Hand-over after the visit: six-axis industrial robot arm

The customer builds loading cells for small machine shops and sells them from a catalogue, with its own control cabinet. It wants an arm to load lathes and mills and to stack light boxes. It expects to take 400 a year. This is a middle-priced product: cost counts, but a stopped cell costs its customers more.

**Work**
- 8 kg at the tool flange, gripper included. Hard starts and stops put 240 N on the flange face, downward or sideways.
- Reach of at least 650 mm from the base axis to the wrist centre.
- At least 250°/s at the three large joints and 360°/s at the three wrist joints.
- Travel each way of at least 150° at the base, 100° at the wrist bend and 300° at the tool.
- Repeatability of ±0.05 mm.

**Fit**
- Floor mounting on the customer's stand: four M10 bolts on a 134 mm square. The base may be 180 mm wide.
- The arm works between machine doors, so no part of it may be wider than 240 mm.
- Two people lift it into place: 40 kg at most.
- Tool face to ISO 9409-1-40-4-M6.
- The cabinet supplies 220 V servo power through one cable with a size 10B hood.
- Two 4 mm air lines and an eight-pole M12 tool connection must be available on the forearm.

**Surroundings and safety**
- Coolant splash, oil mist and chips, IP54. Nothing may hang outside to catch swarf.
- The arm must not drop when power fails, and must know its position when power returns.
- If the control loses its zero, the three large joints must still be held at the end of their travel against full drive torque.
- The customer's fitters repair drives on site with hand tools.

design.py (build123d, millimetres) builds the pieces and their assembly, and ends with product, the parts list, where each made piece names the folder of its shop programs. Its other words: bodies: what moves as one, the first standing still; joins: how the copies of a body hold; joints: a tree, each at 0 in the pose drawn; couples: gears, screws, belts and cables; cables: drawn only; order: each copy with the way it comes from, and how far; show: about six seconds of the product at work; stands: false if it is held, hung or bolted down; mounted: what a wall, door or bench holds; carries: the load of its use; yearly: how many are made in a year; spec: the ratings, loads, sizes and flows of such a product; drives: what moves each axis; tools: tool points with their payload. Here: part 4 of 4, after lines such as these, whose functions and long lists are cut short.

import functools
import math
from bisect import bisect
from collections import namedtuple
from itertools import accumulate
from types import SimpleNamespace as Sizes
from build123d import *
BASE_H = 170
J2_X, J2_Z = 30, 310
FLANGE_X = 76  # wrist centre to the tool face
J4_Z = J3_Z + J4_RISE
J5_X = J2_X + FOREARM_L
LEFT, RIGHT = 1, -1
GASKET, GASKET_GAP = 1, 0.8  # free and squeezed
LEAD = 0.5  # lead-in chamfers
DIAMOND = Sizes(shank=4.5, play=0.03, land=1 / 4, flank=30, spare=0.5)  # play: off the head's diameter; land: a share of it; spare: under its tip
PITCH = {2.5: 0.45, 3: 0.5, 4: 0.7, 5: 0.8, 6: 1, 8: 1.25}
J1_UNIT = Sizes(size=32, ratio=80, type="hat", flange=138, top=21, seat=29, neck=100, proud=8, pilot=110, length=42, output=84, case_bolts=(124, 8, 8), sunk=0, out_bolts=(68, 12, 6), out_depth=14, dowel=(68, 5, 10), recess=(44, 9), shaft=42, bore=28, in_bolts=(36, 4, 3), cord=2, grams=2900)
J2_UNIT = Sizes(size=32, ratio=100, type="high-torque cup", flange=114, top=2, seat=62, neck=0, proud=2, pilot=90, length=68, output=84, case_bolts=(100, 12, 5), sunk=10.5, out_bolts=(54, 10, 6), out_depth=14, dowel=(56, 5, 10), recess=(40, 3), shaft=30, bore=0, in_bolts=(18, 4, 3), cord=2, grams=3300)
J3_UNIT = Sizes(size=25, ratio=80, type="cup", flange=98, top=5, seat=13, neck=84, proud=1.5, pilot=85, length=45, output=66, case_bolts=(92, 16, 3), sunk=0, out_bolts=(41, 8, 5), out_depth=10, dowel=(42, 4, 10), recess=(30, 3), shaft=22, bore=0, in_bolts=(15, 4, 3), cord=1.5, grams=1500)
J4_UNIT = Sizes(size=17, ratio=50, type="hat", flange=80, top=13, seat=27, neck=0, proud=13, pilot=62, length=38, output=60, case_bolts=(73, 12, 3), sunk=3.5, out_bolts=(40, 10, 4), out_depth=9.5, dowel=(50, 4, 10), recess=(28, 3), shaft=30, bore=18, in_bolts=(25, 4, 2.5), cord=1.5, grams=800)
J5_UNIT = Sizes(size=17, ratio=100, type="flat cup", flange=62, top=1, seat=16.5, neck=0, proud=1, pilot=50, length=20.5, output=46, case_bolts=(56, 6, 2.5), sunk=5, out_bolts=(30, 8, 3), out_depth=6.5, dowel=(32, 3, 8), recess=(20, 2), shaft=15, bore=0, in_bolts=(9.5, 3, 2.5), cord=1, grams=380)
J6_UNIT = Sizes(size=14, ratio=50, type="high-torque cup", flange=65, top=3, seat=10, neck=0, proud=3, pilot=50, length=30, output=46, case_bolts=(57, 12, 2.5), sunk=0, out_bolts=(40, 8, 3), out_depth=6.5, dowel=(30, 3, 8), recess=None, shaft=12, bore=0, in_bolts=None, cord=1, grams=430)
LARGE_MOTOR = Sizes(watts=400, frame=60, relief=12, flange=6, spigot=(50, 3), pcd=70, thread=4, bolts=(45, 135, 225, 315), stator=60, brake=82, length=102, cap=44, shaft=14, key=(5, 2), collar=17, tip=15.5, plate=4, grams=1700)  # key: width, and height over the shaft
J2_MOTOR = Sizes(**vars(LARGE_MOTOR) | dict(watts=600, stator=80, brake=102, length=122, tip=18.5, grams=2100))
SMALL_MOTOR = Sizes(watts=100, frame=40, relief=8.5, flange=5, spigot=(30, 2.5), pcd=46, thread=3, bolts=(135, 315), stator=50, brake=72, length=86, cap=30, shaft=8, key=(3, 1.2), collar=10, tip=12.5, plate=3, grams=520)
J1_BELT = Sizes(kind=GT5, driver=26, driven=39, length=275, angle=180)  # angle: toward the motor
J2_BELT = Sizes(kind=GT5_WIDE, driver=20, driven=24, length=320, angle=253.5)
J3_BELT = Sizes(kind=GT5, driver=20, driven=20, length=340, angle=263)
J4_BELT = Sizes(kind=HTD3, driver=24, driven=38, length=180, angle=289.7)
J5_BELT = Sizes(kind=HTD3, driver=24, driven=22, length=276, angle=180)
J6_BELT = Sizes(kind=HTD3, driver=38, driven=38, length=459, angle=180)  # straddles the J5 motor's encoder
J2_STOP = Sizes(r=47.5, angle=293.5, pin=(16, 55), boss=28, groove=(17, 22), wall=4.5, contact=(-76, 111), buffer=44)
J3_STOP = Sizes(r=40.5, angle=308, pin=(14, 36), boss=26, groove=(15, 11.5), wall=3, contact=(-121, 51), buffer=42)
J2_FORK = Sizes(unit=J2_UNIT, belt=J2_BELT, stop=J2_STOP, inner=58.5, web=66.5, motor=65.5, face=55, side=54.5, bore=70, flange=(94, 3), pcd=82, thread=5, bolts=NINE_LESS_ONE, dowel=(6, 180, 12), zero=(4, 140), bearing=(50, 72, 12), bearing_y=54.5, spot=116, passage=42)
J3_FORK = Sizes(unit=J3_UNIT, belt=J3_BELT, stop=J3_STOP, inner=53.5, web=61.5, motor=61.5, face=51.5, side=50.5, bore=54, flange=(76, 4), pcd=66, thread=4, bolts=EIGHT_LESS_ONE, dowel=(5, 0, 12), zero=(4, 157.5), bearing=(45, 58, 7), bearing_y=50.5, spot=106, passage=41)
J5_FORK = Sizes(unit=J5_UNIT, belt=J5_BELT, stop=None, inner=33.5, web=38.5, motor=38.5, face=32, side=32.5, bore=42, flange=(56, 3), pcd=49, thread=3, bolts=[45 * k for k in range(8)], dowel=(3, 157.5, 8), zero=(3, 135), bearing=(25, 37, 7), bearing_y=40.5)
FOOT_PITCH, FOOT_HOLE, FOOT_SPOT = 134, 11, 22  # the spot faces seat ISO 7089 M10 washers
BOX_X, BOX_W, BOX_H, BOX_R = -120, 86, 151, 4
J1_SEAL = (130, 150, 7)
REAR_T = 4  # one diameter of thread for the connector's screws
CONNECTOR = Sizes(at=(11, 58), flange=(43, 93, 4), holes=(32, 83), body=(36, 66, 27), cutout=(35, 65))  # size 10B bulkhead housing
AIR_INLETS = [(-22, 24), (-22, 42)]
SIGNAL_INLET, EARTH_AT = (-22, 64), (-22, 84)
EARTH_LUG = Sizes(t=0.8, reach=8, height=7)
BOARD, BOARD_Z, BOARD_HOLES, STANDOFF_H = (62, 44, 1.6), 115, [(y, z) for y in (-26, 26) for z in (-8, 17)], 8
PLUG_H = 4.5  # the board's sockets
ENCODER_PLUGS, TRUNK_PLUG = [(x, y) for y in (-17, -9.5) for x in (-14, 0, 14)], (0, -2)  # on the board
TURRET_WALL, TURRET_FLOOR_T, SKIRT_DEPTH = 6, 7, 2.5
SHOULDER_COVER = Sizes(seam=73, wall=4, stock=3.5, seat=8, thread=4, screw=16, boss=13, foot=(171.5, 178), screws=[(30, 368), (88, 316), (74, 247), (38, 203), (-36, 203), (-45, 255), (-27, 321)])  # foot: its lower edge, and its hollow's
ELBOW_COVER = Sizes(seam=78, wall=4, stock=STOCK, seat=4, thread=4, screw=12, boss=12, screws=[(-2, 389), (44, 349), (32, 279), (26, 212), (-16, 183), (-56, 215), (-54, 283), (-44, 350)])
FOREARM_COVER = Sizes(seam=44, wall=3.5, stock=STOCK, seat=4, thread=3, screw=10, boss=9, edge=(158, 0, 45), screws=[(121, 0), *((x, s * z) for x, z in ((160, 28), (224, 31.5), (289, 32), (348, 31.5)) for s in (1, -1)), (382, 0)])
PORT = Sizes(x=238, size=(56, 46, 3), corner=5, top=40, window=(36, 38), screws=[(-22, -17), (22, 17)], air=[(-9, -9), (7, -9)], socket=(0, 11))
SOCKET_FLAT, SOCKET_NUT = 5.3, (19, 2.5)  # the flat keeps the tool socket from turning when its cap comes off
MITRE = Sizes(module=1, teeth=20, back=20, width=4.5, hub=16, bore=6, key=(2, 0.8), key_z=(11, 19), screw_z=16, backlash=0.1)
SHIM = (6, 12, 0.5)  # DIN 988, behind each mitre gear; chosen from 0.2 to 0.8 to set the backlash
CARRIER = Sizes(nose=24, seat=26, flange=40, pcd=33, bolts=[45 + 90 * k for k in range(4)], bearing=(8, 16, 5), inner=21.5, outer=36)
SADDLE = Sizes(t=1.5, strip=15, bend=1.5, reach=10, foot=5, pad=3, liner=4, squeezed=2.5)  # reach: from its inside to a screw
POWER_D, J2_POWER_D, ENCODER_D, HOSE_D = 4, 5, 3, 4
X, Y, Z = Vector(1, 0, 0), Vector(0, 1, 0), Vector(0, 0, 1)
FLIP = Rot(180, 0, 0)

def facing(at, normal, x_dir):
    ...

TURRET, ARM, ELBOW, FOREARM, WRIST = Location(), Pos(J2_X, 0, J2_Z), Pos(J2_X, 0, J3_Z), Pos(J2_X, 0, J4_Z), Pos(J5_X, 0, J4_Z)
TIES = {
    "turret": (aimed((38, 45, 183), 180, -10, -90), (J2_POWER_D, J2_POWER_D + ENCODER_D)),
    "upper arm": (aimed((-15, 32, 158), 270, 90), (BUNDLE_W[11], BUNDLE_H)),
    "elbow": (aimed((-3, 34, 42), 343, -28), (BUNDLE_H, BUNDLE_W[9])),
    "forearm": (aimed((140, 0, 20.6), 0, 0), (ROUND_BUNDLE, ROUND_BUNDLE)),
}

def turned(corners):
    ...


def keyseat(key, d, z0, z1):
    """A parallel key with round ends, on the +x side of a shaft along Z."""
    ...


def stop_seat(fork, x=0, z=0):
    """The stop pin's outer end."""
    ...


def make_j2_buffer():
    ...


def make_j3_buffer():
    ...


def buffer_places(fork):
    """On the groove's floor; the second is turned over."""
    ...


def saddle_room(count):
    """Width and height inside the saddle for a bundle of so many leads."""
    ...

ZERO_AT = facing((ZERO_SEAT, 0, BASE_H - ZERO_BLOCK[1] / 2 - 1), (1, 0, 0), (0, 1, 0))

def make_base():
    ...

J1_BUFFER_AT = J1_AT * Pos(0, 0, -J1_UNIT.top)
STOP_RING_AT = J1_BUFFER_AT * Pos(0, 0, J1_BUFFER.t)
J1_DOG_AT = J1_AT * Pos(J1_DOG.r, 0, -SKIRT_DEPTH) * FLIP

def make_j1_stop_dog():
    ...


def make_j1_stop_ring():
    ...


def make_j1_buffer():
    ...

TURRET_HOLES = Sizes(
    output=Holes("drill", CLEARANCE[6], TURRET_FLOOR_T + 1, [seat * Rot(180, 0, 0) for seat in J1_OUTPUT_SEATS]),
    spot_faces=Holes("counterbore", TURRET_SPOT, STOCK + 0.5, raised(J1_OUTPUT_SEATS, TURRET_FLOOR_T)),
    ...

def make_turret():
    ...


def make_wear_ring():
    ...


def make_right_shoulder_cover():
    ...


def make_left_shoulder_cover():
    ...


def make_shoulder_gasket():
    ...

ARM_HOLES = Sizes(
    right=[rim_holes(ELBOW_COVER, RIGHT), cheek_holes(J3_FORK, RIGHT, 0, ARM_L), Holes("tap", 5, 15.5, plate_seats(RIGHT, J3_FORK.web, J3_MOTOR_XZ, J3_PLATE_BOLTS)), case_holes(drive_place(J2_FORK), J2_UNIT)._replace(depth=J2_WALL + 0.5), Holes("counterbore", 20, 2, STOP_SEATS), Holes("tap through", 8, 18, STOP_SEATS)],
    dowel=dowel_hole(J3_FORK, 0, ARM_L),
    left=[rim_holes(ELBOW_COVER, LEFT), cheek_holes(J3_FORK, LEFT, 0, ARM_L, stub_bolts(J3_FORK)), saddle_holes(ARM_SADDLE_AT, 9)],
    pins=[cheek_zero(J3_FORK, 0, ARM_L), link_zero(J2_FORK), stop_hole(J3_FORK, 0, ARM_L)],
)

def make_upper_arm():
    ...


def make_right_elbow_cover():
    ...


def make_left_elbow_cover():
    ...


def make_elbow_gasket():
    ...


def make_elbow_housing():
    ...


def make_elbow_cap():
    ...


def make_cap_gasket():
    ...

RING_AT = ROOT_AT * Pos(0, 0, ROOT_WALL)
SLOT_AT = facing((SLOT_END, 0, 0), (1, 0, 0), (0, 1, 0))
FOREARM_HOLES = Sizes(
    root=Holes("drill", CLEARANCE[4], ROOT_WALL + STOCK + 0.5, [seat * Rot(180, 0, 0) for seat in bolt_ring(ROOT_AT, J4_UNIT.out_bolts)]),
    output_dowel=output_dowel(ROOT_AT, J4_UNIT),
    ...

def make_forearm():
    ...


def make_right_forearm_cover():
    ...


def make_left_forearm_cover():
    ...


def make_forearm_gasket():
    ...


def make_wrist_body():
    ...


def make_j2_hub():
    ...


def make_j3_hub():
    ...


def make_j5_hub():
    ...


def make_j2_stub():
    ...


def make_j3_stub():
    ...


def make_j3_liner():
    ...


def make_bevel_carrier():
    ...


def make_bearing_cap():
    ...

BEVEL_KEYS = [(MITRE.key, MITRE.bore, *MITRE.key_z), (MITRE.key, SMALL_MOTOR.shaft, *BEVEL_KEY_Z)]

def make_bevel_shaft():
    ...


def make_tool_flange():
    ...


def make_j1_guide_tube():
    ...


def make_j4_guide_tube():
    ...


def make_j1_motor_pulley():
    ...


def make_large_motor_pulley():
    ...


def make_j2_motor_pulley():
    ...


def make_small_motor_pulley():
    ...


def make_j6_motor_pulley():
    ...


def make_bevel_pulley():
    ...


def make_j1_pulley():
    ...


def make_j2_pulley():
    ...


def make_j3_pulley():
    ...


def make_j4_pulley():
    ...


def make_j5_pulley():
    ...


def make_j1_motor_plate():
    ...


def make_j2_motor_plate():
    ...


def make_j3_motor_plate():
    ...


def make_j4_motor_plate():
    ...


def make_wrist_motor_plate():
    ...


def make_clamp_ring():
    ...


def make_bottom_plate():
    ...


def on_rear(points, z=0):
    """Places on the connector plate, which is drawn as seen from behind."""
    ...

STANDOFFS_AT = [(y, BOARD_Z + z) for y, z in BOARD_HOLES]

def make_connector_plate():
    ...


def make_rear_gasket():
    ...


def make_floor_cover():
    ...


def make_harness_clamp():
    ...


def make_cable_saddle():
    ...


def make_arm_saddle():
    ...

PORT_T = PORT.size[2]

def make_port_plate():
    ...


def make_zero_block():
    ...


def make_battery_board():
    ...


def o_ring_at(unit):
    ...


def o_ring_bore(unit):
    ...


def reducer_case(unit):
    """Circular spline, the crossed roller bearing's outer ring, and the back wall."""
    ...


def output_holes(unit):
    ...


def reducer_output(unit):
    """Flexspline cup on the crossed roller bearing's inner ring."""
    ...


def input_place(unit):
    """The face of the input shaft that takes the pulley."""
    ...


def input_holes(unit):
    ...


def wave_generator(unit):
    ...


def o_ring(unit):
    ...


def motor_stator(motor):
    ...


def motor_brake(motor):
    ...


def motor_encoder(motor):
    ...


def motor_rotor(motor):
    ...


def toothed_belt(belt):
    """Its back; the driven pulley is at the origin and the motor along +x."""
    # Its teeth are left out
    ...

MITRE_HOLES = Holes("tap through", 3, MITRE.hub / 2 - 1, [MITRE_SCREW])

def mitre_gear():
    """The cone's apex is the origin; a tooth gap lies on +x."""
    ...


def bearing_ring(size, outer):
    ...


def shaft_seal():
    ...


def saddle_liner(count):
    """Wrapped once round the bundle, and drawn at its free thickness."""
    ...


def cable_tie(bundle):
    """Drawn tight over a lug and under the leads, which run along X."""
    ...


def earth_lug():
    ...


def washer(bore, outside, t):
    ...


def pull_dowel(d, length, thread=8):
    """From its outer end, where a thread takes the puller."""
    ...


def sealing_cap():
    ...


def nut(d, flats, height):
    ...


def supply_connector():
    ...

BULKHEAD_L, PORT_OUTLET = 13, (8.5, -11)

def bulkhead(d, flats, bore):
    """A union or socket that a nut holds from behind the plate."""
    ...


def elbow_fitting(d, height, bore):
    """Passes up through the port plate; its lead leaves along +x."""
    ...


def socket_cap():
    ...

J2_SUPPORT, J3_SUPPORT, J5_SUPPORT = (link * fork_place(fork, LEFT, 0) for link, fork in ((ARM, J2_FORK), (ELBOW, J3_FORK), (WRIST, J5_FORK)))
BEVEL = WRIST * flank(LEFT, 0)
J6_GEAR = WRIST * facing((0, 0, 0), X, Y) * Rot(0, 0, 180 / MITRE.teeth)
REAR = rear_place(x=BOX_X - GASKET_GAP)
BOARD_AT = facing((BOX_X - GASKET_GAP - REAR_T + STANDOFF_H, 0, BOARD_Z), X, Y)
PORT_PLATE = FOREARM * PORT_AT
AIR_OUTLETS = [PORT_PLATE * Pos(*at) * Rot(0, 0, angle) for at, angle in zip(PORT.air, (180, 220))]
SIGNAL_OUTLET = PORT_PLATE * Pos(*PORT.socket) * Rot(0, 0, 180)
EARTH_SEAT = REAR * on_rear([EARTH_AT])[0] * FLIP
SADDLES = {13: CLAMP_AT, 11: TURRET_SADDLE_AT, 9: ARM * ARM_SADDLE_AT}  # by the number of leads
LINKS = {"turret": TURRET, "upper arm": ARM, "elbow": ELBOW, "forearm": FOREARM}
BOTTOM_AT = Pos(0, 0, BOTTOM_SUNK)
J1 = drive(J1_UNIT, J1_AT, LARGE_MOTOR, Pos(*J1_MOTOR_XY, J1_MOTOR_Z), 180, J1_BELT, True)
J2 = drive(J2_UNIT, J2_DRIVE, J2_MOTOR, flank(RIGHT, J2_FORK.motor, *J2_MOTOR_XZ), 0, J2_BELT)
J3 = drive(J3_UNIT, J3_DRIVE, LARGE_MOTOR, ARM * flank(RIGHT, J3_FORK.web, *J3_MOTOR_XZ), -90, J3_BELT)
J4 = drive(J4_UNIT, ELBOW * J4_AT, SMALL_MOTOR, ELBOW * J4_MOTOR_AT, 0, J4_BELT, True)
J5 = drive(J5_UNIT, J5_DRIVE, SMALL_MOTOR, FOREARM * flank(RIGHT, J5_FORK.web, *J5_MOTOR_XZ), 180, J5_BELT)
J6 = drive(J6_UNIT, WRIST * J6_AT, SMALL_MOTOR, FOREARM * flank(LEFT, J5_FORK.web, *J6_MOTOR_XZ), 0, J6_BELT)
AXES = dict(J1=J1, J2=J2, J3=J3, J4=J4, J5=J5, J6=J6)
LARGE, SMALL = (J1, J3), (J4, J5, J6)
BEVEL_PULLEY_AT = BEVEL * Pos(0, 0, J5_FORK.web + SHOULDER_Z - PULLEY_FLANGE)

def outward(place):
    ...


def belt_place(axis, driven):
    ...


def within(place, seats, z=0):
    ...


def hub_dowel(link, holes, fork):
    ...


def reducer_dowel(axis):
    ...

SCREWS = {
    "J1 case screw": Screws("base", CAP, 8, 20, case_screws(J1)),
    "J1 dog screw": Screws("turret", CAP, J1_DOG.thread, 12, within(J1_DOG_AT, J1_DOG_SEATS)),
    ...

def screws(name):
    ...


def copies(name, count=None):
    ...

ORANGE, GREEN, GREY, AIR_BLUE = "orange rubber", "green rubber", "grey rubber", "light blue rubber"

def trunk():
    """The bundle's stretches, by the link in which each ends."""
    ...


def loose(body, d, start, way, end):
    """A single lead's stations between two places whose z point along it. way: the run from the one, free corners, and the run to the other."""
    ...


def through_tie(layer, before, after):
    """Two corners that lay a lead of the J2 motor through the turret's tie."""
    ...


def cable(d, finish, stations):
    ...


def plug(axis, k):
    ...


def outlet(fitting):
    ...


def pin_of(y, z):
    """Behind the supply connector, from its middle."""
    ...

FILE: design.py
def socket_of(at):
    return BOARD_AT * Pos(*at, BOARD[2] + PLUG_H)


def inlet(at):
    return facing((BOX_X - GASKET_GAP - REAR_T + BULKHEAD_L, *at), X, Y)


# Leads that stay in the base: diameter, finish, its two ends and its way
SHORT_LEADS = [
    (POWER_D, ORANGE, pin_of(-4, -26), plug(J1, 0), (16, (-111, -29, 44), (-102, -24, 14), 9)),
    (ENCODER_D, GREEN, socket_of(ENCODER_PLUGS[0]), plug(J1, 1), (10, (-100, -13, 84), (-100, 3, 23), 5)),
    (5, GREEN, socket_of(TRUNK_PLUG), pin_of(0, 19), (22, 21)),
    (2.5, "#9bbf2e rubber", pin_of(-7, 26), EARTH_SEAT * Pos(-EARTH_LUG.reach, 0, EARTH_LUG.height), (20, 13)),
]
# Leads of the bundle: diameter, finish, slot (across, layer), source, last link, plug, and its ways to the bundle and from it
LEADS = [
    (J2_POWER_D, ORANGE, (8.2, -0.6), pin_of(8, -21), "turret", plug(J2, 0), (6, (-77, 35, 41), (-54, 33, 47), (-45, 34, 65), 16), (10, *through_tie(-1.6, 19, 9), (56, 50, 210), 4)),
    (ENCODER_D, GREEN, (9.2, 3.8), socket_of(ENCODER_PLUGS[1]), "turret", plug(J2, 1), (24, (-90, 32, 73), (-21, 33, 82), 7), (6, *through_tie(2.5, 15, 5), (50, 45, 202), 3)),
    (POWER_D, ORANGE, (-5.6, -3.3), pin_of(8, 4), "upper arm", plug(J3, 0), (3, (-88, 30, 65), (-59, 36, 71), (-23, 58, 90), 9), (7, (-19, 20, 177), 7)),
    (ENCODER_D, GREEN, (-5.3, 3.8), socket_of(ENCODER_PLUGS[2]), "upper arm", plug(J3, 1), (4, (-86, 28, 94), (-57, 38, 91), 18), (6, (-24, 36, 176), 8)),
    (POWER_D, ORANGE, (5.6, 3.3), pin_of(8, -14), "elbow", plug(J4, 0), (3, (-85, 30, 49), (-47, 39, 57), (-31, 36, 67), 9), (19, (-19, 13, 54), (-30, -6, 55), 4)),
    (ENCODER_D, GREEN, (5.3, -3.8), socket_of(ENCODER_PLUGS[3]), "elbow", plug(J4, 1), (18, (-86, 30, 90), (-59, 35, 88), 9), (10, (-20, 14, 45), 29)),
    (POWER_D, ORANGE, (1.5, 3.3), pin_of(8, -8), "forearm", plug(J6, 0), (7, (-84, 30, 55), (-57, 37, 59), (-35, 46, 65), 9), (2, (165, -7, 24), (194, -13, 22), 27)),
    (ENCODER_D, GREEN, (-2.1, 3.6), socket_of(ENCODER_PLUGS[5]), "forearm", plug(J6, 1), (4, (-84, 30, 97), (-59, 37, 96), (-29, 47, 87), 15), (7, (179, -20, 25), (196, -25, 20), 16)),
    (POWER_D, ORANGE, (-1.5, -3.3), pin_of(8, -2), "forearm", plug(J5, 0), (3, (-73, 33, 63), (-60, 36, 66), (-24, 56, 83), 14), (6, (168, 13, 23), (210, 17, 24), 15)),
    (ENCODER_D, GREEN, (2.1, -3.6), socket_of(ENCODER_PLUGS[4]), "forearm", plug(J5, 1), (6, (-87, 21, 89), (-72, 34, 85), (-31, 41, 85), 9), (6, (170, 17, 28), (210, 27, 26), 13)),
    (HOSE_D, AIR_BLUE, (3.6, -0.3), inlet(AIR_INLETS[0]), "forearm", outlet(AIR_OUTLETS[1]), (11, (-87, 29, 24), (-31, 39, 10), (-38, 41, 62), 12), (6, (170, -8, 31), (205, -24, 29), 22)),
    (HOSE_D, AIR_BLUE, (-3.6, 0.3), inlet(AIR_INLETS[1]), "forearm", outlet(AIR_OUTLETS[0]), (10, (-84, 31, 34), (-56, 36, 42), (-25, 63, 85), 11), (11, (167, -2, 23), (193, -6, 24), 12)),
    (ENCODER_D, GREY, (0, 0), inlet(SIGNAL_INLET), "forearm", outlet(SIGNAL_OUTLET), (11, (-84, 31, 70), (-61, 34, 74), 13), (8, (172, 3, 27), (200, 10, 27), 14)),
]


def harness():
    stretches = trunk()
    cables = [cable(d, finish, loose("base", d, start, way, end)) for d, finish, start, end, way in SHORT_LEADS]
    for d, finish, (across, layer), source, link, end, way_in, way_out in LEADS:
        places = [station for name in list(stretches)[:list(stretches).index(link) + 1] for station in stretches[name]]
        slot = [(body, Plane(place * Pos(across, layer)), twist) for body, place, twist in places]
        bundled = [(body, p.origin, (p.z_dir + (p.y_dir * across - p.x_dir * layer) * twist).normalized()) for body, p, twist in slot]
        before, after = loose("base", d, source, way_in, slot[0][1].location * FLIP), loose(link, d, slot[-1][1].location, way_out, end)
        cables.append(cable(d, finish, before[:-1] + bundled + after[1:]))
    return cables


if __name__ == "__main__":
    elbow_gasket, forearm_gasket, shoulder_gasket = make_elbow_gasket(), make_forearm_gasket(), make_shoulder_gasket()
    small_pulley, wrist_plate, mitre = make_small_motor_pulley(), make_wrist_motor_plate(), mitre_gear()
    j2_buffer, j3_buffer = make_j2_buffer(), make_j3_buffer()
    ties = {link: LINKS[link] * place * cable_tie(bundle) for link, (place, bundle) in TIES.items()}
    large = [piece(LARGE_MOTOR) for piece in (motor_stator, motor_rotor, motor_brake, motor_encoder)]
    small = [piece(SMALL_MOTOR) for piece in (motor_stator, motor_rotor, motor_brake, motor_encoder)]
    union, air_elbow, air_nut, standoff = bulkhead(8, 12, HOSE_D), elbow_fitting(8, 14, HOSE_D), nut(8, 13, 4), turned([(1.5, 0), (2.1, 0), (2.1, STANDOFF_H), (1.5, STANDOFF_H)])
    shaft_bearings = [BEVEL * Pos(0, 0, z) for z in (CARRIER.inner, CARRIER.outer)]
    j2_bearing, j3_bearing, j5_bearing = (at * Pos(0, 0, fork.bearing_y - fork.bearing[2]) for at, fork in ((J2_SUPPORT, J2_FORK), (J3_SUPPORT, J3_FORK), (J5_SUPPORT, J5_FORK)))
    assembly = Compound(children=[
        Location() * make_base(),  # Base-1
        TURRET * make_turret(),  # Turret-1
        ARM * make_upper_arm(),  # Upper arm-1
        ELBOW * make_elbow_housing(),  # Elbow housing-1
        FOREARM * make_forearm(),  # Forearm-1
        WRIST * make_wrist_body(),  # Wrist body-1
        J6.at * make_tool_flange(),  # Tool flange-1
        TURRET * make_right_shoulder_cover(),  # Right shoulder cover-1
        TURRET * make_left_shoulder_cover(),  # Left shoulder cover-1
        ARM * make_right_elbow_cover(),  # Right elbow cover-1
        ARM * make_left_elbow_cover(),  # Left elbow cover-1
        FOREARM * make_right_forearm_cover(),  # Right forearm cover-1
        FOREARM * make_left_forearm_cover(),  # Left forearm cover-1
        ELBOW * make_elbow_cap(),  # Elbow cap-1
        *[TURRET * Pos(0, y, 0) * shoulder_gasket for y in (0, 2 * SHOULDER_COVER.seam - GASKET)],  # Shoulder gasket
        *[ARM * Pos(0, y, 0) * elbow_gasket for y in (0, 2 * ELBOW_COVER.seam - GASKET)],  # Elbow gasket
        *[FOREARM * Pos(0, y, 0) * forearm_gasket for y in (0, 2 * FOREARM_COVER.seam - GASKET)],  # Forearm gasket
        ELBOW * make_cap_gasket(),  # Cap gasket-1
        REAR * make_rear_gasket(),  # Rear gasket-1
        REAR * make_connector_plate(),  # Connector plate-1
        BOTTOM_AT * make_bottom_plate(),  # Bottom plate-1
        ZERO_AT * make_zero_block(),  # Zero block-1
        TURRET * make_floor_cover(),  # Floor cover-1
        J1.at * Pos(0, 0, -SKIRT_DEPTH) * make_wear_ring(),  # Wear ring-1
        FOREARM * RING_AT * make_clamp_ring(),  # Clamp ring-1
        PORT_PLATE * make_port_plate(),  # Port plate-1
        SADDLES[13] * make_harness_clamp(),  # Harness clamp-1
        SADDLES[13] * saddle_liner(13),  # Clamp sleeve-1
        SADDLES[11] * make_cable_saddle(),  # Cable saddle-1
        SADDLES[11] * saddle_liner(11),  # Saddle liner-1
        SADDLES[9] * make_arm_saddle(),  # Arm saddle-1
        SADDLES[9] * saddle_liner(9),  # Arm saddle liner-1
        BOARD_AT * make_battery_board(),  # Battery board-1
        J1.at * make_j1_guide_tube(),  # J1 guide tube-1
        J4.at * make_j4_guide_tube(),  # J4 guide tube-1
        J2.at * make_j2_hub(),  # J2 hub-1
        J3.at * make_j3_hub(),  # J3 hub-1
        J5.at * make_j5_hub(),  # J5 hub-1
        J2_SUPPORT * make_j2_stub(),  # J2 stub-1
        J3_SUPPORT * make_j3_stub(),  # J3 stub-1
        J3_SUPPORT * make_j3_liner(),  # J3 liner-1
        J5_SUPPORT * make_bearing_cap(),  # Bearing cap-1
        BEVEL * make_bevel_carrier(),  # Bevel carrier-1
        BEVEL * make_bevel_shaft(),  # Bevel shaft-1
        BEVEL_PULLEY_AT * make_bevel_pulley(),  # Bevel pulley-1
        *[at * mitre for at in (BEVEL, J6_GEAR)],  # Mitre gear
        *[at * Pos(0, 0, MITRE.back) * washer(*SHIM) for at in (BEVEL, J6_GEAR)],  # Gear shim
        *[at * keyseat(*BEVEL_KEYS[0]) for at in (BEVEL, J6_GEAR)],  # Gear key
        BEVEL * keyseat(*BEVEL_KEYS[1]),  # Pulley key-1
        J1.plate * make_j1_motor_plate(),  # J1 motor plate-1
        J2.plate * make_j2_motor_plate(),  # J2 motor plate-1
        J3.plate * make_j3_motor_plate(),  # J3 motor plate-1
        J4.plate * make_j4_motor_plate(),  # J4 motor plate-1
        *[axis.plate * wrist_plate for axis in (J5, J6)],  # Wrist motor plate
        J1.pulley * make_j1_motor_pulley(),  # J1 motor pulley-1
        J3.pulley * make_large_motor_pulley(),  # Large motor pulley-1
        J2.pulley * make_j2_motor_pulley(),  # J2 motor pulley-1
        *[axis.pulley * small_pulley for axis in (J4, J5)],  # Small motor pulley
        J6.pulley * make_j6_motor_pulley(),  # J6 motor pulley-1
        J1.at * input_place(J1_UNIT) * make_j1_pulley(),  # J1 pulley-1
        J2.at * input_place(J2_UNIT) * make_j2_pulley(),  # J2 pulley-1
        J3.at * input_place(J3_UNIT) * make_j3_pulley(),  # J3 pulley-1
        J4.at * input_place(J4_UNIT) * make_j4_pulley(),  # J4 pulley-1
        J5.at * input_place(J5_UNIT) * make_j5_pulley(),  # J5 pulley-1
        *[axis.motor_at * large[0] for axis in LARGE],  # Large motor stator
        *[axis.motor_at * large[1] for axis in LARGE],  # Large motor rotor
        *[axis.motor_at * large[2] for axis in LARGE],  # Large motor brake
        *[axis.motor_at * large[3] for axis in LARGE],  # Large motor encoder
        J2.motor_at * motor_stator(J2_MOTOR),  # J2 motor stator-1
        J2.motor_at * motor_rotor(J2_MOTOR),  # J2 motor rotor-1
        J2.motor_at * motor_brake(J2_MOTOR),  # J2 motor brake-1
        J2.motor_at * motor_encoder(J2_MOTOR),  # J2 motor encoder-1
        *[axis.motor_at * small[0] for axis in SMALL],  # Small motor stator
        *[axis.motor_at * small[1] for axis in SMALL],  # Small motor rotor
        *[axis.motor_at * small[2] for axis in SMALL],  # Small motor brake
        *[axis.motor_at * small[3] for axis in SMALL],  # Small motor encoder
        J1.at * reducer_case(J1_UNIT),  # J1 reducer case-1
        J1.at * reducer_output(J1_UNIT),  # J1 flexspline-1
        J1.at * wave_generator(J1_UNIT),  # J1 wave generator-1
        J1.at * Pos(0, 0, o_ring_at(J1_UNIT)) * o_ring(J1_UNIT),  # J1 O-ring-1
        belt_place(J1, J1.at) * toothed_belt(J1_BELT),  # J1 belt-1
        J2.at * reducer_case(J2_UNIT),  # J2 reducer case-1
        J2.at * reducer_output(J2_UNIT),  # J2 flexspline-1
        J2.at * wave_generator(J2_UNIT),  # J2 wave generator-1
        J2.at * Pos(0, 0, o_ring_at(J2_UNIT)) * o_ring(J2_UNIT),  # J2 O-ring-1
        belt_place(J2, J2.at) * toothed_belt(J2_BELT),  # J2 belt-1
        J3.at * reducer_case(J3_UNIT),  # J3 reducer case-1
        J3.at * reducer_output(J3_UNIT),  # J3 flexspline-1
        J3.at * wave_generator(J3_UNIT),  # J3 wave generator-1
        J3.at * Pos(0, 0, o_ring_at(J3_UNIT)) * o_ring(J3_UNIT),  # J3 O-ring-1
        belt_place(J3, J3.at) * toothed_belt(J3_BELT),  # J3 belt-1
        J4.at * reducer_case(J4_UNIT),  # J4 reducer case-1
        J4.at * reducer_output(J4_UNIT),  # J4 flexspline-1
        J4.at * wave_generator(J4_UNIT),  # J4 wave generator-1
        J4.at * Pos(0, 0, o_ring_at(J4_UNIT)) * o_ring(J4_UNIT),  # J4 O-ring-1
        belt_place(J4, J4.at) * toothed_belt(J4_BELT),  # J4 belt-1
        J5.at * reducer_case(J5_UNIT),  # J5 reducer case-1
        J5.at * reducer_output(J5_UNIT),  # J5 flexspline-1
        J5.at * wave_generator(J5_UNIT),  # J5 wave generator-1
        J5.at * Pos(0, 0, o_ring_at(J5_UNIT)) * o_ring(J5_UNIT),  # J5 O-ring-1
        belt_place(J5, J5.at) * toothed_belt(J5_BELT),  # J5 belt-1
        J6.at * reducer_case(J6_UNIT),  # J6 reducer case-1
        J6.at * reducer_output(J6_UNIT),  # J6 flexspline-1
        J6.at * wave_generator(J6_UNIT),  # J6 wave generator-1
        J6.at * Pos(0, 0, o_ring_at(J6_UNIT)) * o_ring(J6_UNIT),  # J6 O-ring-1
        belt_place(J6, BEVEL) * toothed_belt(J6_BELT),  # J6 belt-1
        j2_bearing * bearing_ring(J2_FORK.bearing, False),  # J2 bearing inner ring-1
        j2_bearing * bearing_ring(J2_FORK.bearing, True),  # J2 bearing outer ring-1
        j3_bearing * bearing_ring(J3_FORK.bearing, False),  # J3 bearing inner ring-1
        j3_bearing * bearing_ring(J3_FORK.bearing, True),  # J3 bearing outer ring-1
        j5_bearing * bearing_ring(J5_FORK.bearing, False),  # J5 bearing inner ring-1
        j5_bearing * bearing_ring(J5_FORK.bearing, True),  # J5 bearing outer ring-1
        *[at * bearing_ring(CARRIER.bearing, False) for at in shaft_bearings],  # Shaft bearing inner ring
        *[at * bearing_ring(CARRIER.bearing, True) for at in shaft_bearings],  # Shaft bearing outer ring
        Pos(0, 0, BASE_H - J1_SEAL[2]) * shaft_seal(),  # J1 seal-1
        FOREARM * SLOT_AT * sealing_cap(),  # Sealing cap-1
        REAR * on_rear([CONNECTOR.at], REAR_T)[0] * supply_connector(),  # Supply connector-1
        *[REAR * at * union for at in on_rear(AIR_INLETS, REAR_T)],  # Air inlet
        *[at * air_elbow for at in AIR_OUTLETS],  # Air outlet
        *[at * air_nut for at in [*within(REAR, on_rear(AIR_INLETS, -4)), *(PORT_PLATE * Pos(*p, PORT_T) for p in PORT.air)]],  # Air nut
        REAR * on_rear([SIGNAL_INLET], REAR_T)[0] * bulkhead(12, 16, 8),  # Signal inlet-1
        REAR * on_rear([SIGNAL_INLET], -6)[0] * nut(12, 18, 6),  # Signal nut-1
        SIGNAL_OUTLET * elbow_fitting(12, 10.5, 8),  # Signal outlet-1
        SIGNAL_OUTLET * Pos(0, 0, PORT_T) * nut(12, *SOCKET_NUT),  # Socket nut-1
        SIGNAL_OUTLET * Pos(0, 0, PORT_T + SOCKET_NUT[1]) * socket_cap(),  # Socket cap-1
        *[REAR * at * FLIP * standoff for at in on_rear(STANDOFFS_AT, REAR_T)],  # Standoff
        REAR * on_rear([EARTH_AT], REAR_T)[0] * FLIP * turned([(0, 0), (2, 0), (2, 12, LEAD), (0, 12)]),  # Earth stud-1
        EARTH_SEAT * earth_lug(),  # Earth lug-1
        EARTH_SEAT * Pos(0, 0, EARTH_LUG.t) * nut(4, 7, 3.2),  # Earth nut-1
        ties["turret"],  # Turret cable tie-1
        ties["upper arm"],  # Arm cable tie-1
        ties["elbow"],  # Elbow cable tie-1
        ties["forearm"],  # Cable tie-1
        hub_dowel(TURRET, TURRET_HOLES.dowel, J2_FORK),  # J2 dowel-1
        hub_dowel(ARM, ARM_HOLES.dowel, J3_FORK),  # J3 dowel-1
        hub_dowel(FOREARM, FOREARM_HOLES.pins[RIGHT], J5_FORK),  # J5 dowel-1
        *[reducer_dowel(axis) for axis in (J1, J2)],  # Large output dowel
        *[reducer_dowel(axis) for axis in (J3, J4)],  # Medium output dowel
        *[reducer_dowel(axis) for axis in (J5, J6)],  # Small output dowel
        J1_DOG_AT * make_j1_stop_dog(),  # J1 stop dog-1
        STOP_RING_AT * make_j1_stop_ring(),  # J1 stop ring-1
        J1_BUFFER_AT * make_j1_buffer(),  # J1 buffer-1
        stop_seat(J2_FORK, J2_X, J2_Z) * pull_dowel(*J2_STOP.pin),  # J2 stop pin-1
        *[ARM * at * j2_buffer for at in buffer_places(J2_FORK)],  # J2 buffer
        ELBOW * stop_seat(J3_FORK) * pull_dowel(*J3_STOP.pin),  # J3 stop pin-1
        *[ELBOW * at * j3_buffer for at in buffer_places(J3_FORK)],  # J3 buffer
        *screws("J1 case screw"),  # J1 case screw
        *screws("J1 dog screw"),  # J1 dog screw
        *screws("J1 output screw"),  # J1 output screw
        *screws("J1 pulley screw"),  # J1 pulley screw
        *screws("J1 motor screw"),  # J1 motor screw
        *screws("J1 plate screw"),  # J1 plate screw
        *screws("J1 set screw"),  # J1 set screw
        *screws("J2 case screw"),  # J2 case screw

        *screws("J2 output screw"),  # J2 output screw
        *screws("J2 hub screw"),  # J2 hub screw
        *screws("J2 stub screw"),  # J2 stub screw
        *screws("J2 pulley screw"),  # J2 pulley screw
        *screws("J2 motor screw"),  # J2 motor screw
        *screws("J2 plate screw"),  # J2 plate screw
        *screws("J2 set screw"),  # J2 set screw
        *screws("J2 stop screw"),  # J2 stop screw
        *screws("J2 zero plug"),  # J2 zero plug
        *screws("J3 case screw"),  # J3 case screw
        *screws("J3 output screw"),  # J3 output screw
        *screws("J3 hub screw"),  # J3 hub screw
        *screws("J3 stub screw"),  # J3 stub screw
        *screws("J3 pulley screw"),  # J3 pulley screw
        *screws("J3 motor screw"),  # J3 motor screw
        *screws("J3 plate screw"),  # J3 plate screw
        *screws("J3 set screw"),  # J3 set screw
        *screws("J3 zero plug"),  # J3 zero plug
        *screws("J4 case screw"),  # J4 case screw
        *screws("J4 output screw"),  # J4 output screw
        *screws("J4 pulley screw"),  # J4 pulley screw
        *screws("J4 motor screw"),  # J4 motor screw
        *screws("J4 plate screw"),  # J4 plate screw
        *screws("J4 set screw"),  # J4 set screw
        *screws("J5 case screw"),  # J5 case screw
        *screws("J5 output screw"),  # J5 output screw
        *screws("J5 hub screw"),  # J5 hub screw
        *screws("J5 cap screw"),  # J5 cap screw
        *screws("J5 pulley screw"),  # J5 pulley screw
        *screws("J5 motor screw"),  # J5 motor screw
        *screws("J5 plate screw"),  # J5 plate screw
        *screws("J5 set screw"),  # J5 set screw
        *screws("J5 zero plug"),  # J5 zero plug
        *screws("J6 case screw"),  # J6 case screw
        *screws("J6 output screw"),  # J6 output screw
        *screws("J6 motor screw"),  # J6 motor screw
        *screws("J6 plate screw"),  # J6 plate screw
        *screws("J6 set screw"),  # J6 set screw
        *screws("J6 gear screw"),  # J6 gear screw
        *screws("Bevel gear screw"),  # Bevel gear screw
        *screws("Bevel pulley screw"),  # Bevel pulley screw
        *screws("Carrier screw"),  # Carrier screw
        *screws("Clamp screw"),  # Clamp screw
        *screws("Bottom screw"),  # Bottom screw
        *screws("Rear screw"),  # Rear screw
        *screws("Connector screw"),  # Connector screw
        *screws("Board screw"),  # Board screw
        *screws("Zero block screw"),  # Zero block screw
        *screws("Base blanking screw"),  # Base blanking screw
        *screws("Floor cover screw"),  # Floor cover screw
        *screws("Turret saddle screw"),  # Turret saddle screw
        *screws("Arm saddle screw"),  # Arm saddle screw
        *screws("Shoulder cover screw"),  # Shoulder cover screw
        *screws("Elbow cover screw"),  # Elbow cover screw
        *screws("Forearm cover screw"),  # Forearm cover screw
        *screws("Elbow cap screw"),  # Elbow cap screw
        *screws("Elbow blanking screw"),  # Elbow blanking screw
        *screws("Belt gauge plug"),  # Belt gauge plug
        *screws("Port plate screw"),  # Port plate screw
    ])


# The product

BLUE, BLACK, ZINC, BRIGHT = "#3a7cc9 paint", "blackened steel", "zinc steel", "aluminium"
CASTING, ALLOY, HARD_ALUMINIUM, MILD = "aluminium A356", "alloy steel 42CrMo4", "aluminium 7075-T6", "mild steel S235"
# The castings are solution treated and aged (T6) before they are machined; no step lists it
MADE = [
    (CASTING, BLUE, ["Base", "Turret", "Upper arm", "Elbow housing", "Forearm", "Wrist body", "Elbow cap", *(f"{side} {link} cover" for link in ("shoulder", "elbow", "forearm") for side in ("Right", "Left"))]),
    ("rubber NBR", "#24518c rubber", ["Shoulder gasket", "Elbow gasket", "Forearm gasket", "Cap gasket", "Rear gasket"]),
    (ALLOY, BLACK, ["Tool flange", "J2 hub", "J3 hub", "J5 hub", "J2 stub", "J3 stub", "Bearing cap", "Bevel carrier", "Bevel shaft"]),
    (ALLOY, "steel", ["Wear ring", "J1 stop ring", "J1 stop dog"]),
    ("TPU", "#24518c rubber", ["J1 buffer", "J2 buffer", "J3 buffer"]),
    (HARD_ALUMINIUM, BRIGHT, ["J1 motor pulley", "Large motor pulley", "J2 motor pulley", "Small motor pulley", "J6 motor pulley", "Bevel pulley", *(f"J{k} pulley" for k in range(1, 6))]),
    (MILD, ZINC, ["J1 motor plate", "J2 motor plate", "J3 motor plate", "J4 motor plate", "Wrist motor plate", "Bottom plate", "Clamp ring"]),
    (MILD, BLUE, ["Connector plate"]),
    ("steel DC01", ZINC, ["Cable saddle", "Arm saddle", "Harness clamp"]),
    ("steel DC01", BLUE, ["Floor cover"]),
    ("aluminium 5052-H32", BLUE, ["Port plate"]),
    ("aluminium 6061-T6", BRIGHT, ["Zero block"]),
    ("acetal (POM)", "white plastic", ["J1 guide tube", "J3 liner", "J4 guide tube"]),
    ("FR4", "green", ["Battery board"]),
]


def tapped(holes):
    return [{"male": False, "d": holes.d, "pitch": PITCH[holes.d], "from": list(seat.position), "to": list((seat * Pos(0, 0, -holes.depth)).position)} for seat in holes.seats]


def barrel(d, z0, z1, male=True):
    return [{"male": male, "d": d, "pitch": 1, "from": [0, 0, z0], "to": [0, 0, z1]}]


def bought(name, finish, material, grams, threads=None):
    return {"bought": name, "finish": finish, "material": material, "grams": round(grams) if grams > 1 else grams, **({"threads": threads} if threads else {})}


TIE_NAMES = {"Turret cable tie": "Turret", "Arm cable tie": "Upper arm", "Elbow cable tie": "Elbow housing", "Cable tie": "Forearm"}
pieces = {name: {"folder": name.lower().replace(" ", "_"), "material": material, "finish": finish} for material, finish, names in MADE for name in names}
# The drives' screws are black, class 12.9 (set screws 45H), the J2 stop screws 12.9 with zinc flake; the others are stainless A2-70. All go in with thread locker, which also seals their holes.
DRIVE_SCREWS = [name for name in SCREWS if name.startswith(("J", "Bevel", "Carrier")) and name not in ("J2 stop screw", "J6 case screw")]
pieces |= {name: {"bought": f"{s.standard} M{s.d}x{s.length}", "finish": BLACK if name in DRIVE_SCREWS else "stainless steel"} for name, s in SCREWS.items()}
pieces["J2 stop screw"]["finish"] = ZINC
for name, axis in AXES.items():
    unit, kind = axis.unit, axis.belt.kind
    reducer = f"strain wave reducer size {unit.size}, {unit.type} type, {unit.ratio}:1, {'hollow' if unit.bore else 'solid'} input, with input bearings, crossed roller output bearing and seals, {unit.flange} x {unit.length}"
    pieces[f"{name} reducer case"] = bought(reducer, BLACK if name == "J6" else "steel", "steel", 0.52 * unit.grams)
    pieces[f"{name} flexspline"] = bought(reducer, BLACK, "steel", 0.26 * unit.grams, tapped(output_holes(unit)))
    pieces[f"{name} wave generator"] = bought(reducer, "steel", "steel", 0.22 * unit.grams, unit.in_bolts and tapped(input_holes(unit)))
    pieces[f"{name} O-ring"] = {"bought": f"ORING {o_ring_bore(unit)}x{unit.cord}", "material": "rubber NBR"}
    pieces[f"{name} belt"] = bought(f"toothed belt {axis.belt.length}-{kind.name}-{kind.belt}, glass cord", "black rubber", "rubber", axis.belt.length * kind.belt * kind.pitch / 1200)
for size, motor in (("Large", LARGE_MOTOR), ("J2", J2_MOTOR), ("Small", SMALL_MOTOR)):
    servo = f"AC servo motor 220 V {motor.watts} W, 3000 rpm, 6500 at most, {motor.frame} frame, {motor.length} long, short keyed shaft, with 24 V brake, thermal protector and 23-bit absolute encoder"
    for part, finish, share in (("stator", "dark grey paint", 0.55), ("rotor", "steel", 0.17), ("brake", "aluminium", 0.22), ("encoder", "black plastic", 0.06)):
        pieces[f"{size} motor {part}"] = bought(servo, finish, "steel", share * motor.grams)
for part, share in (("inner ring", 0.35), ("outer ring", 0.65)):
    pieces[f"J2 bearing {part}"] = bought("ball bearing 6910-2RS 50x72x12", "steel", "steel", 130 * share)
    pieces[f"J3 bearing {part}"] = bought("ball bearing 6809-2RS 45x58x7", "steel", "steel", 40 * share)
    pieces[f"J5 bearing {part}"] = bought("ball bearing 6805-2RS 25x37x7", "steel", "steel", 21 * share)
    pieces[f"Shaft bearing {part}"] = bought("ball bearing 688-2RS 8x16x5, clearance C3", "steel", "steel", 4 * share)  # both rings are pressed
pieces |= {
    "Mitre gear": bought("mitre gear module 1, 20 teeth, bore 6 with keyway, hardened and lapped", "steel", "hardened steel", 18, tapped(MITRE_HOLES._replace(depth=(MITRE.hub - MITRE.bore) / 2))),
    "Gear shim": bought("shim ring DIN 988 6x12x0.5", "steel", "steel", 0.3),
    "Gear key": bought("parallel key DIN 6885 A 2x2x8", "steel", "steel", 0.25),
    "Pulley key": bought("parallel key DIN 6885 A 2x2x8", "steel", "steel", 0.25),
    "J1 seal": bought("radial shaft seal 130x150x7", "black rubber", "rubber NBR", 55),
    "Sealing cap": bought("sealing cap VK 52x7", "#3a7cc9 rubber", "rubber NBR", 14),
    "Supply connector": bought("heavy-duty bulkhead connector size 10B, modular: 30 pins and earth, 250 V 10 A, and 16 in a screened module", "light grey paint", "aluminium", 190),
    "Air inlet": bought("push-in bulkhead union for 4 mm tube, M8x1", "nickel", "brass", 9, barrel(8, -BULKHEAD_L, 0)),
    "Air outlet": bought("push-in bulkhead elbow for 4 mm tube, M8x1", "nickel", "brass", 12, barrel(8, 0, 14)),
    "Air nut": {"bought": "ISO4035 M8x1", "finish": "nickel"},
    "Signal inlet": bought("panel plug M12x1, 8 poles, 30 V 2 A", "nickel", "brass", 16, barrel(12, -BULKHEAD_L, 0)),
    "Signal nut": {"bought": "ISO4035 M12x1"},
    "Signal outlet": bought("angled panel socket M12x1, 8 poles, 30 V 2 A", "nickel", "brass", 20, barrel(12, 0, 10.5)),
    "Socket nut": bought("lock nut M12x1 for a panel socket", "black paint", "brass", 4, barrel(12, 0, SOCKET_NUT[1], False)),
    "Socket cap": bought("cap nut M12x1 for a panel socket", "black plastic", "PA6", 3, barrel(12, 0, 5.5, False)),
    "Standoff": {"bought": f"STANDOFF M3x{STANDOFF_H}"},
    "Earth stud": {"bought": "STUD M4x12"},
    "Earth lug": bought("toothed earthing ring terminal M4, angled, for 1.5 mm2", "nickel", "brass", 1),
    "Earth nut": {"bought": "ISO4032 M4"},
    **{name: bought(f"self-adhesive cellular polyurethane strip {SADDLE.strip} x {SADDLE.liner}, 400 kg/m3, cut to {2 * sum(saddle_room(count)) - 4 * SADDLE.liner:.0f}", "black rubber", "foam", 1.3) for name, count in (("Clamp sleeve", 13), ("Saddle liner", 11), ("Arm saddle liner", 9))},
    **{name: bought("cable tie 3.6 x 140", "black plastic", "PA6", 1) for name in TIE_NAMES},
    "J2 dowel": {"bought": "ISO2338 6x12"},
    "J3 dowel": {"bought": "ISO2338 5x12"},
    "J5 dowel": {"bought": "ISO2338 3x8"},
    **{f"{size} output dowel": bought(f"hardened diamond locating pin {d} x {length}, shank m6 x {DIAMOND.shank}, head {d - DIAMOND.play:g}", "steel", "hardened steel", grams) for size, (_, d, length), grams in (("Large", J1_UNIT.dowel, 1), ("Medium", J3_UNIT.dowel, 0.8), ("Small", J5_UNIT.dowel, 0.4))},
    "J2 stop pin": bought("hardened pull dowel DIN 7979 16 m6 x 55", "steel", "hardened steel", 82),
    "J3 stop pin": bought("hardened pull dowel DIN 7979 14 m6 x 36", "steel", "hardened steel", 39),
}


def one(*names):
    return [f"{name}-1" for name in names]


def motor_parts(k, *parts):
    size, copy = (("Large", 1), ("J2", 1), ("Large", 2), ("Small", 1), ("Small", 2), ("Small", 3))[k - 1]
    return [f"{size} motor {part}-{copy}" for part in parts]


def motor_case(k):
    return motor_parts(k, "stator", "brake", "encoder")


MOTOR_PULLEYS = dict(zip(range(1, 7), ["J1 motor pulley-1", "J2 motor pulley-1", "Large motor pulley-1", *copies("Small motor pulley", 2), "J6 motor pulley-1"]))
MOTOR_PLATES = dict(zip(range(1, 7), [*(f"J{k} motor plate-1" for k in range(1, 5)), *copies("Wrist motor plate", 2)]))
OUTPUT_DOWELS = dict(zip(range(1, 7), [name for size in ("Large", "Medium", "Small") for name in copies(f"{size} output dowel", 2)]))
OUTPUT_PIECES = dict(zip(range(1, 7), one("Turret", "J2 hub", "J3 hub", "Forearm", "J5 hub", "Tool flange")))
bodies = {
    "base": [],
    "turret": [*one("Turret", "J1 flexspline", "J1 guide tube", "J2 flexspline", "J2 hub", "J2 dowel", "J2 stub", "J2 bearing inner ring", "J2 motor plate", "J2 belt", "Floor cover", "Wear ring", "Cable saddle", "Saddle liner", "Turret cable tie", "J1 stop dog", "J2 stop pin", "Right shoulder cover", "Left shoulder cover"), OUTPUT_DOWELS[1], OUTPUT_DOWELS[2], *copies("Shoulder gasket", 2), *motor_case(2)],
    "upper arm": [*one("Upper arm", "J2 reducer case", "J2 O-ring", "J2 bearing outer ring", "J3 flexspline", "J3 hub", "J3 dowel", "J3 stub", "J3 bearing inner ring", "J3 motor plate", "J3 belt", "J3 liner", "J3 stop pin", "Arm saddle", "Arm saddle liner", "Arm cable tie", "Right elbow cover", "Left elbow cover"), OUTPUT_DOWELS[3], *copies("J2 buffer", 2), *copies("Elbow gasket", 2), *motor_case(3)],
    "elbow": [*one("Elbow housing", "J3 reducer case", "J3 O-ring", "J3 bearing outer ring", "J4 reducer case", "J4 O-ring", "J4 motor plate", "J4 belt", "Elbow cap", "Cap gasket", "Elbow cable tie"), *copies("J3 buffer", 2), *motor_case(4)],
    "forearm": ["Cable tie-1", OUTPUT_DOWELS[4], OUTPUT_DOWELS[5], *one("Forearm", "J4 flexspline", "J4 guide tube", "Clamp ring", "J5 flexspline", "J5 hub", "J5 dowel", "Bearing cap", "J5 bearing outer ring", "J5 belt", "J6 belt", "Sealing cap", "Port plate", "Signal outlet", "Socket nut", "Socket cap", "Right forearm cover", "Left forearm cover"), *copies("Air outlet", 2), *copies("Air nut", 4)[2:], *copies("Wrist motor plate", 2), *copies("Forearm gasket", 2), *motor_case(5), *motor_case(6)],
    "wrist": [*one("Wrist body", "J5 reducer case", "J5 O-ring", "J6 reducer case", "J6 O-ring", "Bevel carrier", "J5 bearing inner ring"), *copies("Shaft bearing outer ring", 2)],
    "flange": [*one("Tool flange", "J6 flexspline"), OUTPUT_DOWELS[6]],
    "bevel shaft": [*one("Bevel shaft", "Bevel pulley", "Mitre gear", "Gear shim", "Gear key", "Pulley key"), *copies("Shaft bearing inner ring", 2)],
    **{f"J{k} input": [f"J{k} wave generator-1", *([f"J{k} pulley-1"] if k < 6 else ["Mitre gear-2", "Gear shim-2", "Gear key-2"])] for k in range(1, 7)},
    **{f"J{k} motor": [*motor_parts(k, "rotor"), MOTOR_PULLEYS[k]] for k in range(1, 7)},
}
for name, s in SCREWS.items():
    bodies[s.body] += copies(name)

# For each axis: the link it stands on, the link it moves, direction, range, input turns for one of its own, rated and peak N m, degrees a second.
# Each figure is the lesser of the reducer's limit and the motor's (1.27, 1.91 at J2, or 0.32 N m, three times that at peak) through gearing of 70 to 75% efficiency.
# J6's rated figure is its gear's limit for the mean load.
# Stretched level with its payload, the arm asks 114 N m of J2. The brakes (1.5, 2 at J2, and 0.32 N m) hold 242 N m at J2, 121 at J3 and 30 at J5.
# The ranges are the controller's. One degree past them J1, J2 and J3 have buffered stops, for a lost zero or a released brake; the wrist's axes have none.
# Stretched with its payload at full speed, the arm brings 112 J to J1: some 23 kN on the hardened dogs, after which the buffer is renewed.
RATINGS = [
    ("base", "turret", Z, (-170, 170), -J1_UNIT.ratio, 110, 300, 300),
    ("turret", "upper arm", Y, (-75, 110), J2_UNIT.ratio + 1, 160, 333, 285),
    ("upper arm", "elbow", Y, (-120, 50), J3_UNIT.ratio + 1, 63, 137, 410),
    ("elbow", "forearm", X, (-160, 160), -J4_UNIT.ratio, 16, 34, 480),
    ("forearm", "wrist", Y, (-120, 120), J5_UNIT.ratio + 1, 16, 37, 420),
    ("wrist", "flange", X, (-360, 360), -J6_UNIT.ratio, 9, 23, 720),
]


def hinge(name, parent, child, at, axis, **more):
    return {"name": name, "type": "hinge", "on": parent, "moves": child, "at": list(at.position), "axis": list(axis), **more}


joints, couples, drives = [], [], []
for k, (axis, (parent, child, way, span, ratio, rated, peak, speed)) in enumerate(zip(AXES.values(), RATINGS), 1):
    name, last = f"J{k}", k == 6
    joints += [
        hinge(name, parent, child, axis.at, way, range=list(span)),
        hinge(f"{name} input", parent, f"{name} input", axis.at, way),
        hinge(f"{name} motor", "forearm" if last else parent, f"{name} motor", axis.plate, Y if last else way),
    ]
    couples.append({"follows": f"{name} input", "drive": name, "ratio": ratio, "between": one(f"{name} wave generator", f"{name} flexspline" if ratio < 0 else f"{name} reducer case"), "unit": True})
    if last:
        joints.append(hinge("bevel shaft", "wrist", "bevel shaft", BEVEL_PULLEY_AT, Y))
        couples.append({"follows": "bevel shaft", "drive": "J6 input", "ratio": -1, "between": copies("Mitre gear", 2)})
    couples.append({"follows": f"{name} motor", "drive": "bevel shaft" if last else f"{name} input", "between": [MOTOR_PULLEYS[k], "Bevel pulley-1" if last else f"{name} pulley-1"], "belt": f"{name} belt-1"})
    drives.append({"joint": name, "by": motor_parts(k, "stator", "rotor"), "rated": rated, "peak": peak, "speed": speed, "brake": True, **({"with": "J5"} if last else {})})

joins = [
    *([*one(f"J{k} bearing outer ring", link), "press"] for k, link in ((2, "Upper arm"), (3, "Elbow housing"), (5, "Bearing cap"))),
    *([ring_copy, "Bevel carrier-1", "press"] for ring_copy in copies("Shaft bearing outer ring", 2)),
    *([ring_copy, "Bevel shaft-1", "press"] for ring_copy in copies("Shaft bearing inner ring", 2)),  # a js5 push fit, shut in between the collar and the pulley
    *([insert, "Connector plate-1", "press"] for insert in [*copies("Standoff", 4), "Earth stud-1"]),  # self-clinching; their knurled heads lie in the sheet and are left out
    ["J2 dowel-1", "Turret-1", "press"],
    ["J3 dowel-1", "Upper arm-1", "press"],
    ["J5 dowel-1", "Forearm-1", "press"],
    *([dowel, OUTPUT_PIECES[k], "press"] for k, dowel in OUTPUT_DOWELS.items()),
    ["Wear ring-1", "Turret-1", "press"],
    ["J2 stop pin-1", "Turret-1", "press"],
    ["J3 stop pin-1", "Upper arm-1", "press"],
    ["J1 stop ring-1", "J1 buffer-1", "press"],
    *(["J1 buffer-1", head, "press"] for head in copies("J1 case screw")),
    *([buffer, f"{link}-1", "glue"] for name, link in (("J2 buffer", "Upper arm"), ("J3 buffer", "Elbow housing")) for buffer in copies(name, 2)),
    ["J3 liner-1", "J3 stub-1", "press"],
    *([*one(liner, strap), "glue"] for liner, strap in (("Clamp sleeve", "Harness clamp"), ("Saddle liner", "Cable saddle"), ("Arm saddle liner", "Arm saddle"))),
    *([*one(tie, link), "tie"] for tie, link in TIE_NAMES.items()),
    ["J1 seal-1", "Base-1", "press"],
    ["Sealing cap-1", "Forearm-1", "press"],
]


def put(names, way=None, travel=40):
    names = names if isinstance(names, list) else [names if names[0] == "@" or names[-2] == "-" else f"{names}-1"]
    return [{"put": names, **({"from": [round(v, 4) for v in way], "travel": travel} if way else {})}]


def tighten(*names):
    """One step for the screws of a kind that point the same way."""
    steps = []
    for name in names:
        ways = {}
        for copy_name, seat in zip(copies(name), SCREWS[name].seats):
            ways.setdefault(tuple(round(v, 4) + 0 for v in outward(seat)), []).append(copy_name)
        steps += [step for way, together in ways.items() for step in put(together, way, SCREWS[name].length + 12)]
    return steps


def group(name, steps):
    return [{"group": name, "steps": steps}]


def motor_group(k):
    way = outward(AXES[f"J{k}"].plate)
    return group(f"J{k} motor", put(motor_case(k) + motor_parts(k, "rotor")) + put(MOTOR_PLATES[k], way, 25) + tighten(f"J{k} motor screw") + put(MOTOR_PULLEYS[k], way, 20) + tighten(f"J{k} set screw"))


def fit_reducer(k, *first):
    """Greased and ringed on the bench, then bolted into its link."""
    axis = AXES[f"J{k}"]
    bench = put(one(f"J{k} reducer case", f"J{k} flexspline", f"J{k} wave generator")) + [{"put": one(f"J{k} O-ring"), "in_place": "opened"}] + [step for steps in first for step in steps]
    return group(f"J{k} reducer", bench) + put(f"@J{k} reducer", outward(axis.at), axis.unit.length + 40) + tighten(f"J{k} case screw")


def pinned(k):
    """The piece on a reducer's output lies on the press's table and takes its diamond pin, so that no bearing feels the force."""
    return put(OUTPUT_PIECES[k]) + put(OUTPUT_DOWELS[k], -outward(AXES[f"J{k}"].at), 25)


def fit_belt(k):
    # An endless belt is slipped over a pulley's open end
    return [{"put": one(f"J{k} belt"), "in_place": "threaded"}]


def fit_motor(k, travel):
    """The belt of J1 or J4 hangs on its driven pulley, and the motor's chamfered pulley enters it; the others go on last. The plate's screws lock the tension."""
    axis, blind = AXES[f"J{k}"], k in (1, 4)
    motor = motor_group(k) + put(f"@J{k} motor", outward(axis.plate) * (-1 if blind else 1), travel)
    return (fit_belt(k) + motor if blind else motor + fit_belt(k)) + tighten(f"J{k} plate screw")


def fit_hub(k):
    return put(f"J{k} dowel", -Y) + group(f"J{k} hub", pinned(k)) + put(f"@J{k} hub", -Y) + tighten(f"J{k} output screw", f"J{k} hub screw") + put(f"J{k} pulley", -Y, 50) + tighten(f"J{k} pulley screw")


def bearing(name, k=1):
    return [f"{name} bearing inner ring-{k}", f"{name} bearing outer ring-{k}"]


def fit_covers(link):
    return [step for k, (side, way) in enumerate((("Right", -Y), ("Left", Y)), 1) for step in put(f"{link.title()} gasket-{k}", way) + put(f"{side} {link} cover", way)] + tighten(f"{link.title()} cover screw")


# Floor cover, port plate, bottom plate and bevel carrier are bedded metal to metal in silicone sealant. The floor cover's bead also fills its joints
# to the cheeks (0.5). The wrist's gear chamber is packed with grease, between sealed bearings. Sealant and grease are not drawn
order = [
    *put("Base"), *put("Zero block", X), *tighten("Zero block screw", "Base blanking screw"),
    *fit_reducer(1, put("J1 pulley", -Z), tighten("J1 pulley screw")), *put("J1 buffer", Z), *put("J1 stop ring", Z), *fit_motor(1, 130),
    *group("turret", pinned(1) + put("Wear ring", -Z) + put("J1 stop dog", -Z) + tighten("J1 dog screw")),
    *put("J1 seal", Z), *put("J1 guide tube", Z, 80), *put("@turret", Z), *tighten("J1 output screw"),
    *put("Floor cover", Z, 150), *tighten("Floor cover screw"),
    *group("upper arm", put("Upper arm") + fit_reducer(2) + put(bearing("J2"), Y) + put(copies("J2 buffer", 2), Y) + tighten("J2 stop screw")),
    *put("@upper arm", Z, 150), *put("J2 stub", Y), *tighten("J2 stub screw", "J2 zero plug"), *put("J2 stop pin", Y, 70), *fit_hub(2), *fit_motor(2, 150),
    *group("elbow", put("Elbow housing") + fit_reducer(4, put("J4 pulley", -X), tighten("J4 pulley screw")) + fit_motor(4, 120) + fit_reducer(3) + put(bearing("J3"), Y) + put(copies("J3 buffer", 2), Y) + tighten("Elbow blanking screw", "Belt gauge plug")),
    *put("@elbow", Z, 120), *put("J3 stub", Y), *tighten("J3 stub screw", "J3 zero plug"), *put("J3 liner", Y), *put("J3 stop pin", Y, 50), *fit_hub(3), *fit_motor(3, 140),
    *put("J4 guide tube", X, 70), *group("forearm", pinned(4)), *put("@forearm", X), *put("Clamp ring", X, 300), *tighten("J4 output screw"), *put("Sealing cap", X, 150),
    *group("wrist", put("Wrist body") + fit_reducer(6, put("Gear shim-2", -X), put("Gear key-2", Plane(J6_GEAR).x_dir, 8), put("Mitre gear-2", -X), tighten("J6 gear screw")) + group("flange", pinned(6)) + put("@flange", X) + tighten("J6 output screw") + fit_reducer(5)),
    *put("@wrist", X, 90), *fit_hub(5),
    *group("bevel shaft", put("Bevel shaft") + put(bearing("Shaft", 1), Y, 50)),
    *group("bevel", put("Bevel carrier") + put("@bevel shaft", -Y, 50) + put(bearing("Shaft", 2), Y) + put("Gear shim", -Y) + put(one("Gear key", "Pulley key"), X) + put("Mitre gear", -Y) + tighten("Bevel gear screw")),
    *put("@bevel", Y, 60), *tighten("Carrier screw"),
    *group("bearing cap", put("Bearing cap") + put(bearing("J5"), -Y)), *put("@bearing cap", Y), *tighten("J5 cap screw", "J5 zero plug"),
    *put("Bevel pulley", Y), *tighten("Bevel pulley screw"), *fit_motor(5, 110), *fit_motor(6, 110),
    # The leads are drawn through now, their contacts crimped, and get their plug housings once they are in; the port plate's are joined before it goes down
    *put("Clamp sleeve", -Z, 110), *put(one("Saddle liner", "Arm saddle liner"), Y), {"put": one(*TIE_NAMES), "in_place": "tied"},
    *group("ports", put("Port plate") + put([*copies("Air outlet", 2), "Signal outlet-1"], -Z) + put([*copies("Air nut", 4)[2:], "Socket nut-1"], Z) + put("Socket cap", Z)), *put("@ports", Z), *tighten("Port plate screw"),
    *put("Harness clamp", -Z, 110), *put(one("Cable saddle", "Arm saddle"), Y), *tighten("Clamp screw", "Turret saddle screw", "Arm saddle screw"),
    *group("connector plate", put("Connector plate") + put([*copies("Standoff", 4), "Earth stud-1"], -X) + put([*copies("Air inlet", 2), *one("Signal inlet", "Supply connector")], -X) + tighten("Connector screw") + put("Earth lug", X) + put([*copies("Air nut", 2), *one("Signal nut", "Earth nut")], X) + put("Battery board", X) + tighten("Board screw")),
    *put("Rear gasket", -X), *put("@connector plate", -X), *tighten("Rear screw"), *put("Bottom plate", -Z), *tighten("Bottom screw"),
    *put("Cap gasket", -X), *put("Elbow cap", -X), *tighten("Elbow cap screw"),
    *fit_covers("shoulder"), *fit_covers("elbow"), *fit_covers("forearm"),
]

product = {
    "name": "Six-axis handling robot, 8 kg",
    "yearly": 400,
    "pieces": pieces,
    "bodies": bodies,
    "joins": joins,
    "joints": joints,
    "couples": couples,
    "drives": drives,
    "tools": [{"on": "Tool flange-1", "at": [J5_X + FLANGE_X, 0, J4_Z], "payload_kg": 8}],
    # The cabinet holds the six servo drives with their overload trips, the 24 V and 5 V supplies, the brake relays and the two-channel stop circuit,
    # which removes torque and drops the brakes. All rails come in at the supply connector (18 pins of 10 A for phases and 8 for brakes; 16 in a screened module for the encoders):
    #   220 V three-phase from drives 1 to 3: 2.8 A, 8.4 A peak, to the J1 and J3 motors by their orange cables (six twisted cores of 0.3 mm2, FEP); 3.8 A, 8 A peak, to J2 (0.5 mm2)
    #   220 V three-phase from drives 4 to 6: 1.1 A, 3.3 A peak, to the J4, J5 and J6 motors by their orange cables
    #   24 V from the brake relays: 0.3 A a brake, by a pair in the same orange cables; the returns share two pins
    #   5 V, 0.6 A, and six data pairs to the drives' encoder inputs: by the green trunk to the battery board and its 1.1 A fuse, then by a green cable to each encoder
    #   screens: the green cables are twisted pairs in a braid, which runs through its own pin of each plug and is earthed at the board's standoffs and the connector's module
    #   3.6 V from the ER17335 cell on the battery board, through a resistor and a diode: 0.3 mA while the cabinet is off, by the same green cables; it is changed with the cabinet on
    #   protective earth: green-yellow lead to the lug on the connector plate's stud, on bare metal, and a core in each orange cable to its motor, so to each link with 220 V in it
    # The tool's 24 V, 2 A and signals run in the grey cable from the signal inlet to the forearm's socket, its air (6 bar) in the two blue hoses.
    # Saddles grip the bundle beside J1 and in both left cheeks, and ties in the upper arm, the elbow and the forearm; the J2 motor's leads have a tie in the turret.
    # Each motor's plugs are screwed to it and clamp their own leads.
    # The leads are drawn along their middle ways, without their plug housings and the spare length at the connector plate
    "cables": harness(),
    "order": order,
    "show": [
        {"move": {"J1": -55, "J2": 40, "J3": 5, "J5": 45}, "seconds": 1.2},
        {"move": {"J2": 58, "J3": 10, "J5": 22, "J6": 90}, "seconds": 0.7},
        {"move": {"J2": 10, "J3": -15, "J5": 85}, "seconds": 0.8},
        {"move": {"J1": 120, "J2": 25, "J3": -45, "J4": 110, "J5": -50, "J6": -180}, "seconds": 1.5},
        {"move": {"J2": 55, "J3": -60, "J4": 0, "J5": 5}, "seconds": 0.8},
        {"move": {"J1": 0, "J2": 0, "J3": 0, "J4": 0, "J5": 0, "J6": 0}, "seconds": 1.3},
    ],
    "carries": [{"on": ["Tool flange-1"], "newtons": 80}],
    "stands": False,
    "mounted": ["Base-1"],
    "spec": {
        "grams": 36000,
        "volts": 220,
        "mates": [["Tool flange-1", "PCD 40"], ["Base-1", f"holes {FOOT_PITCH}"]],
        "loads": [{"on": "Tool flange-1", "newtons": 240, "way": way, "at": [J5_X + FLANGE_X, 0, J4_Z]} for way in ([0, 0, -1], [0, 1, 0])],  # the payload at 3 g
    },
}
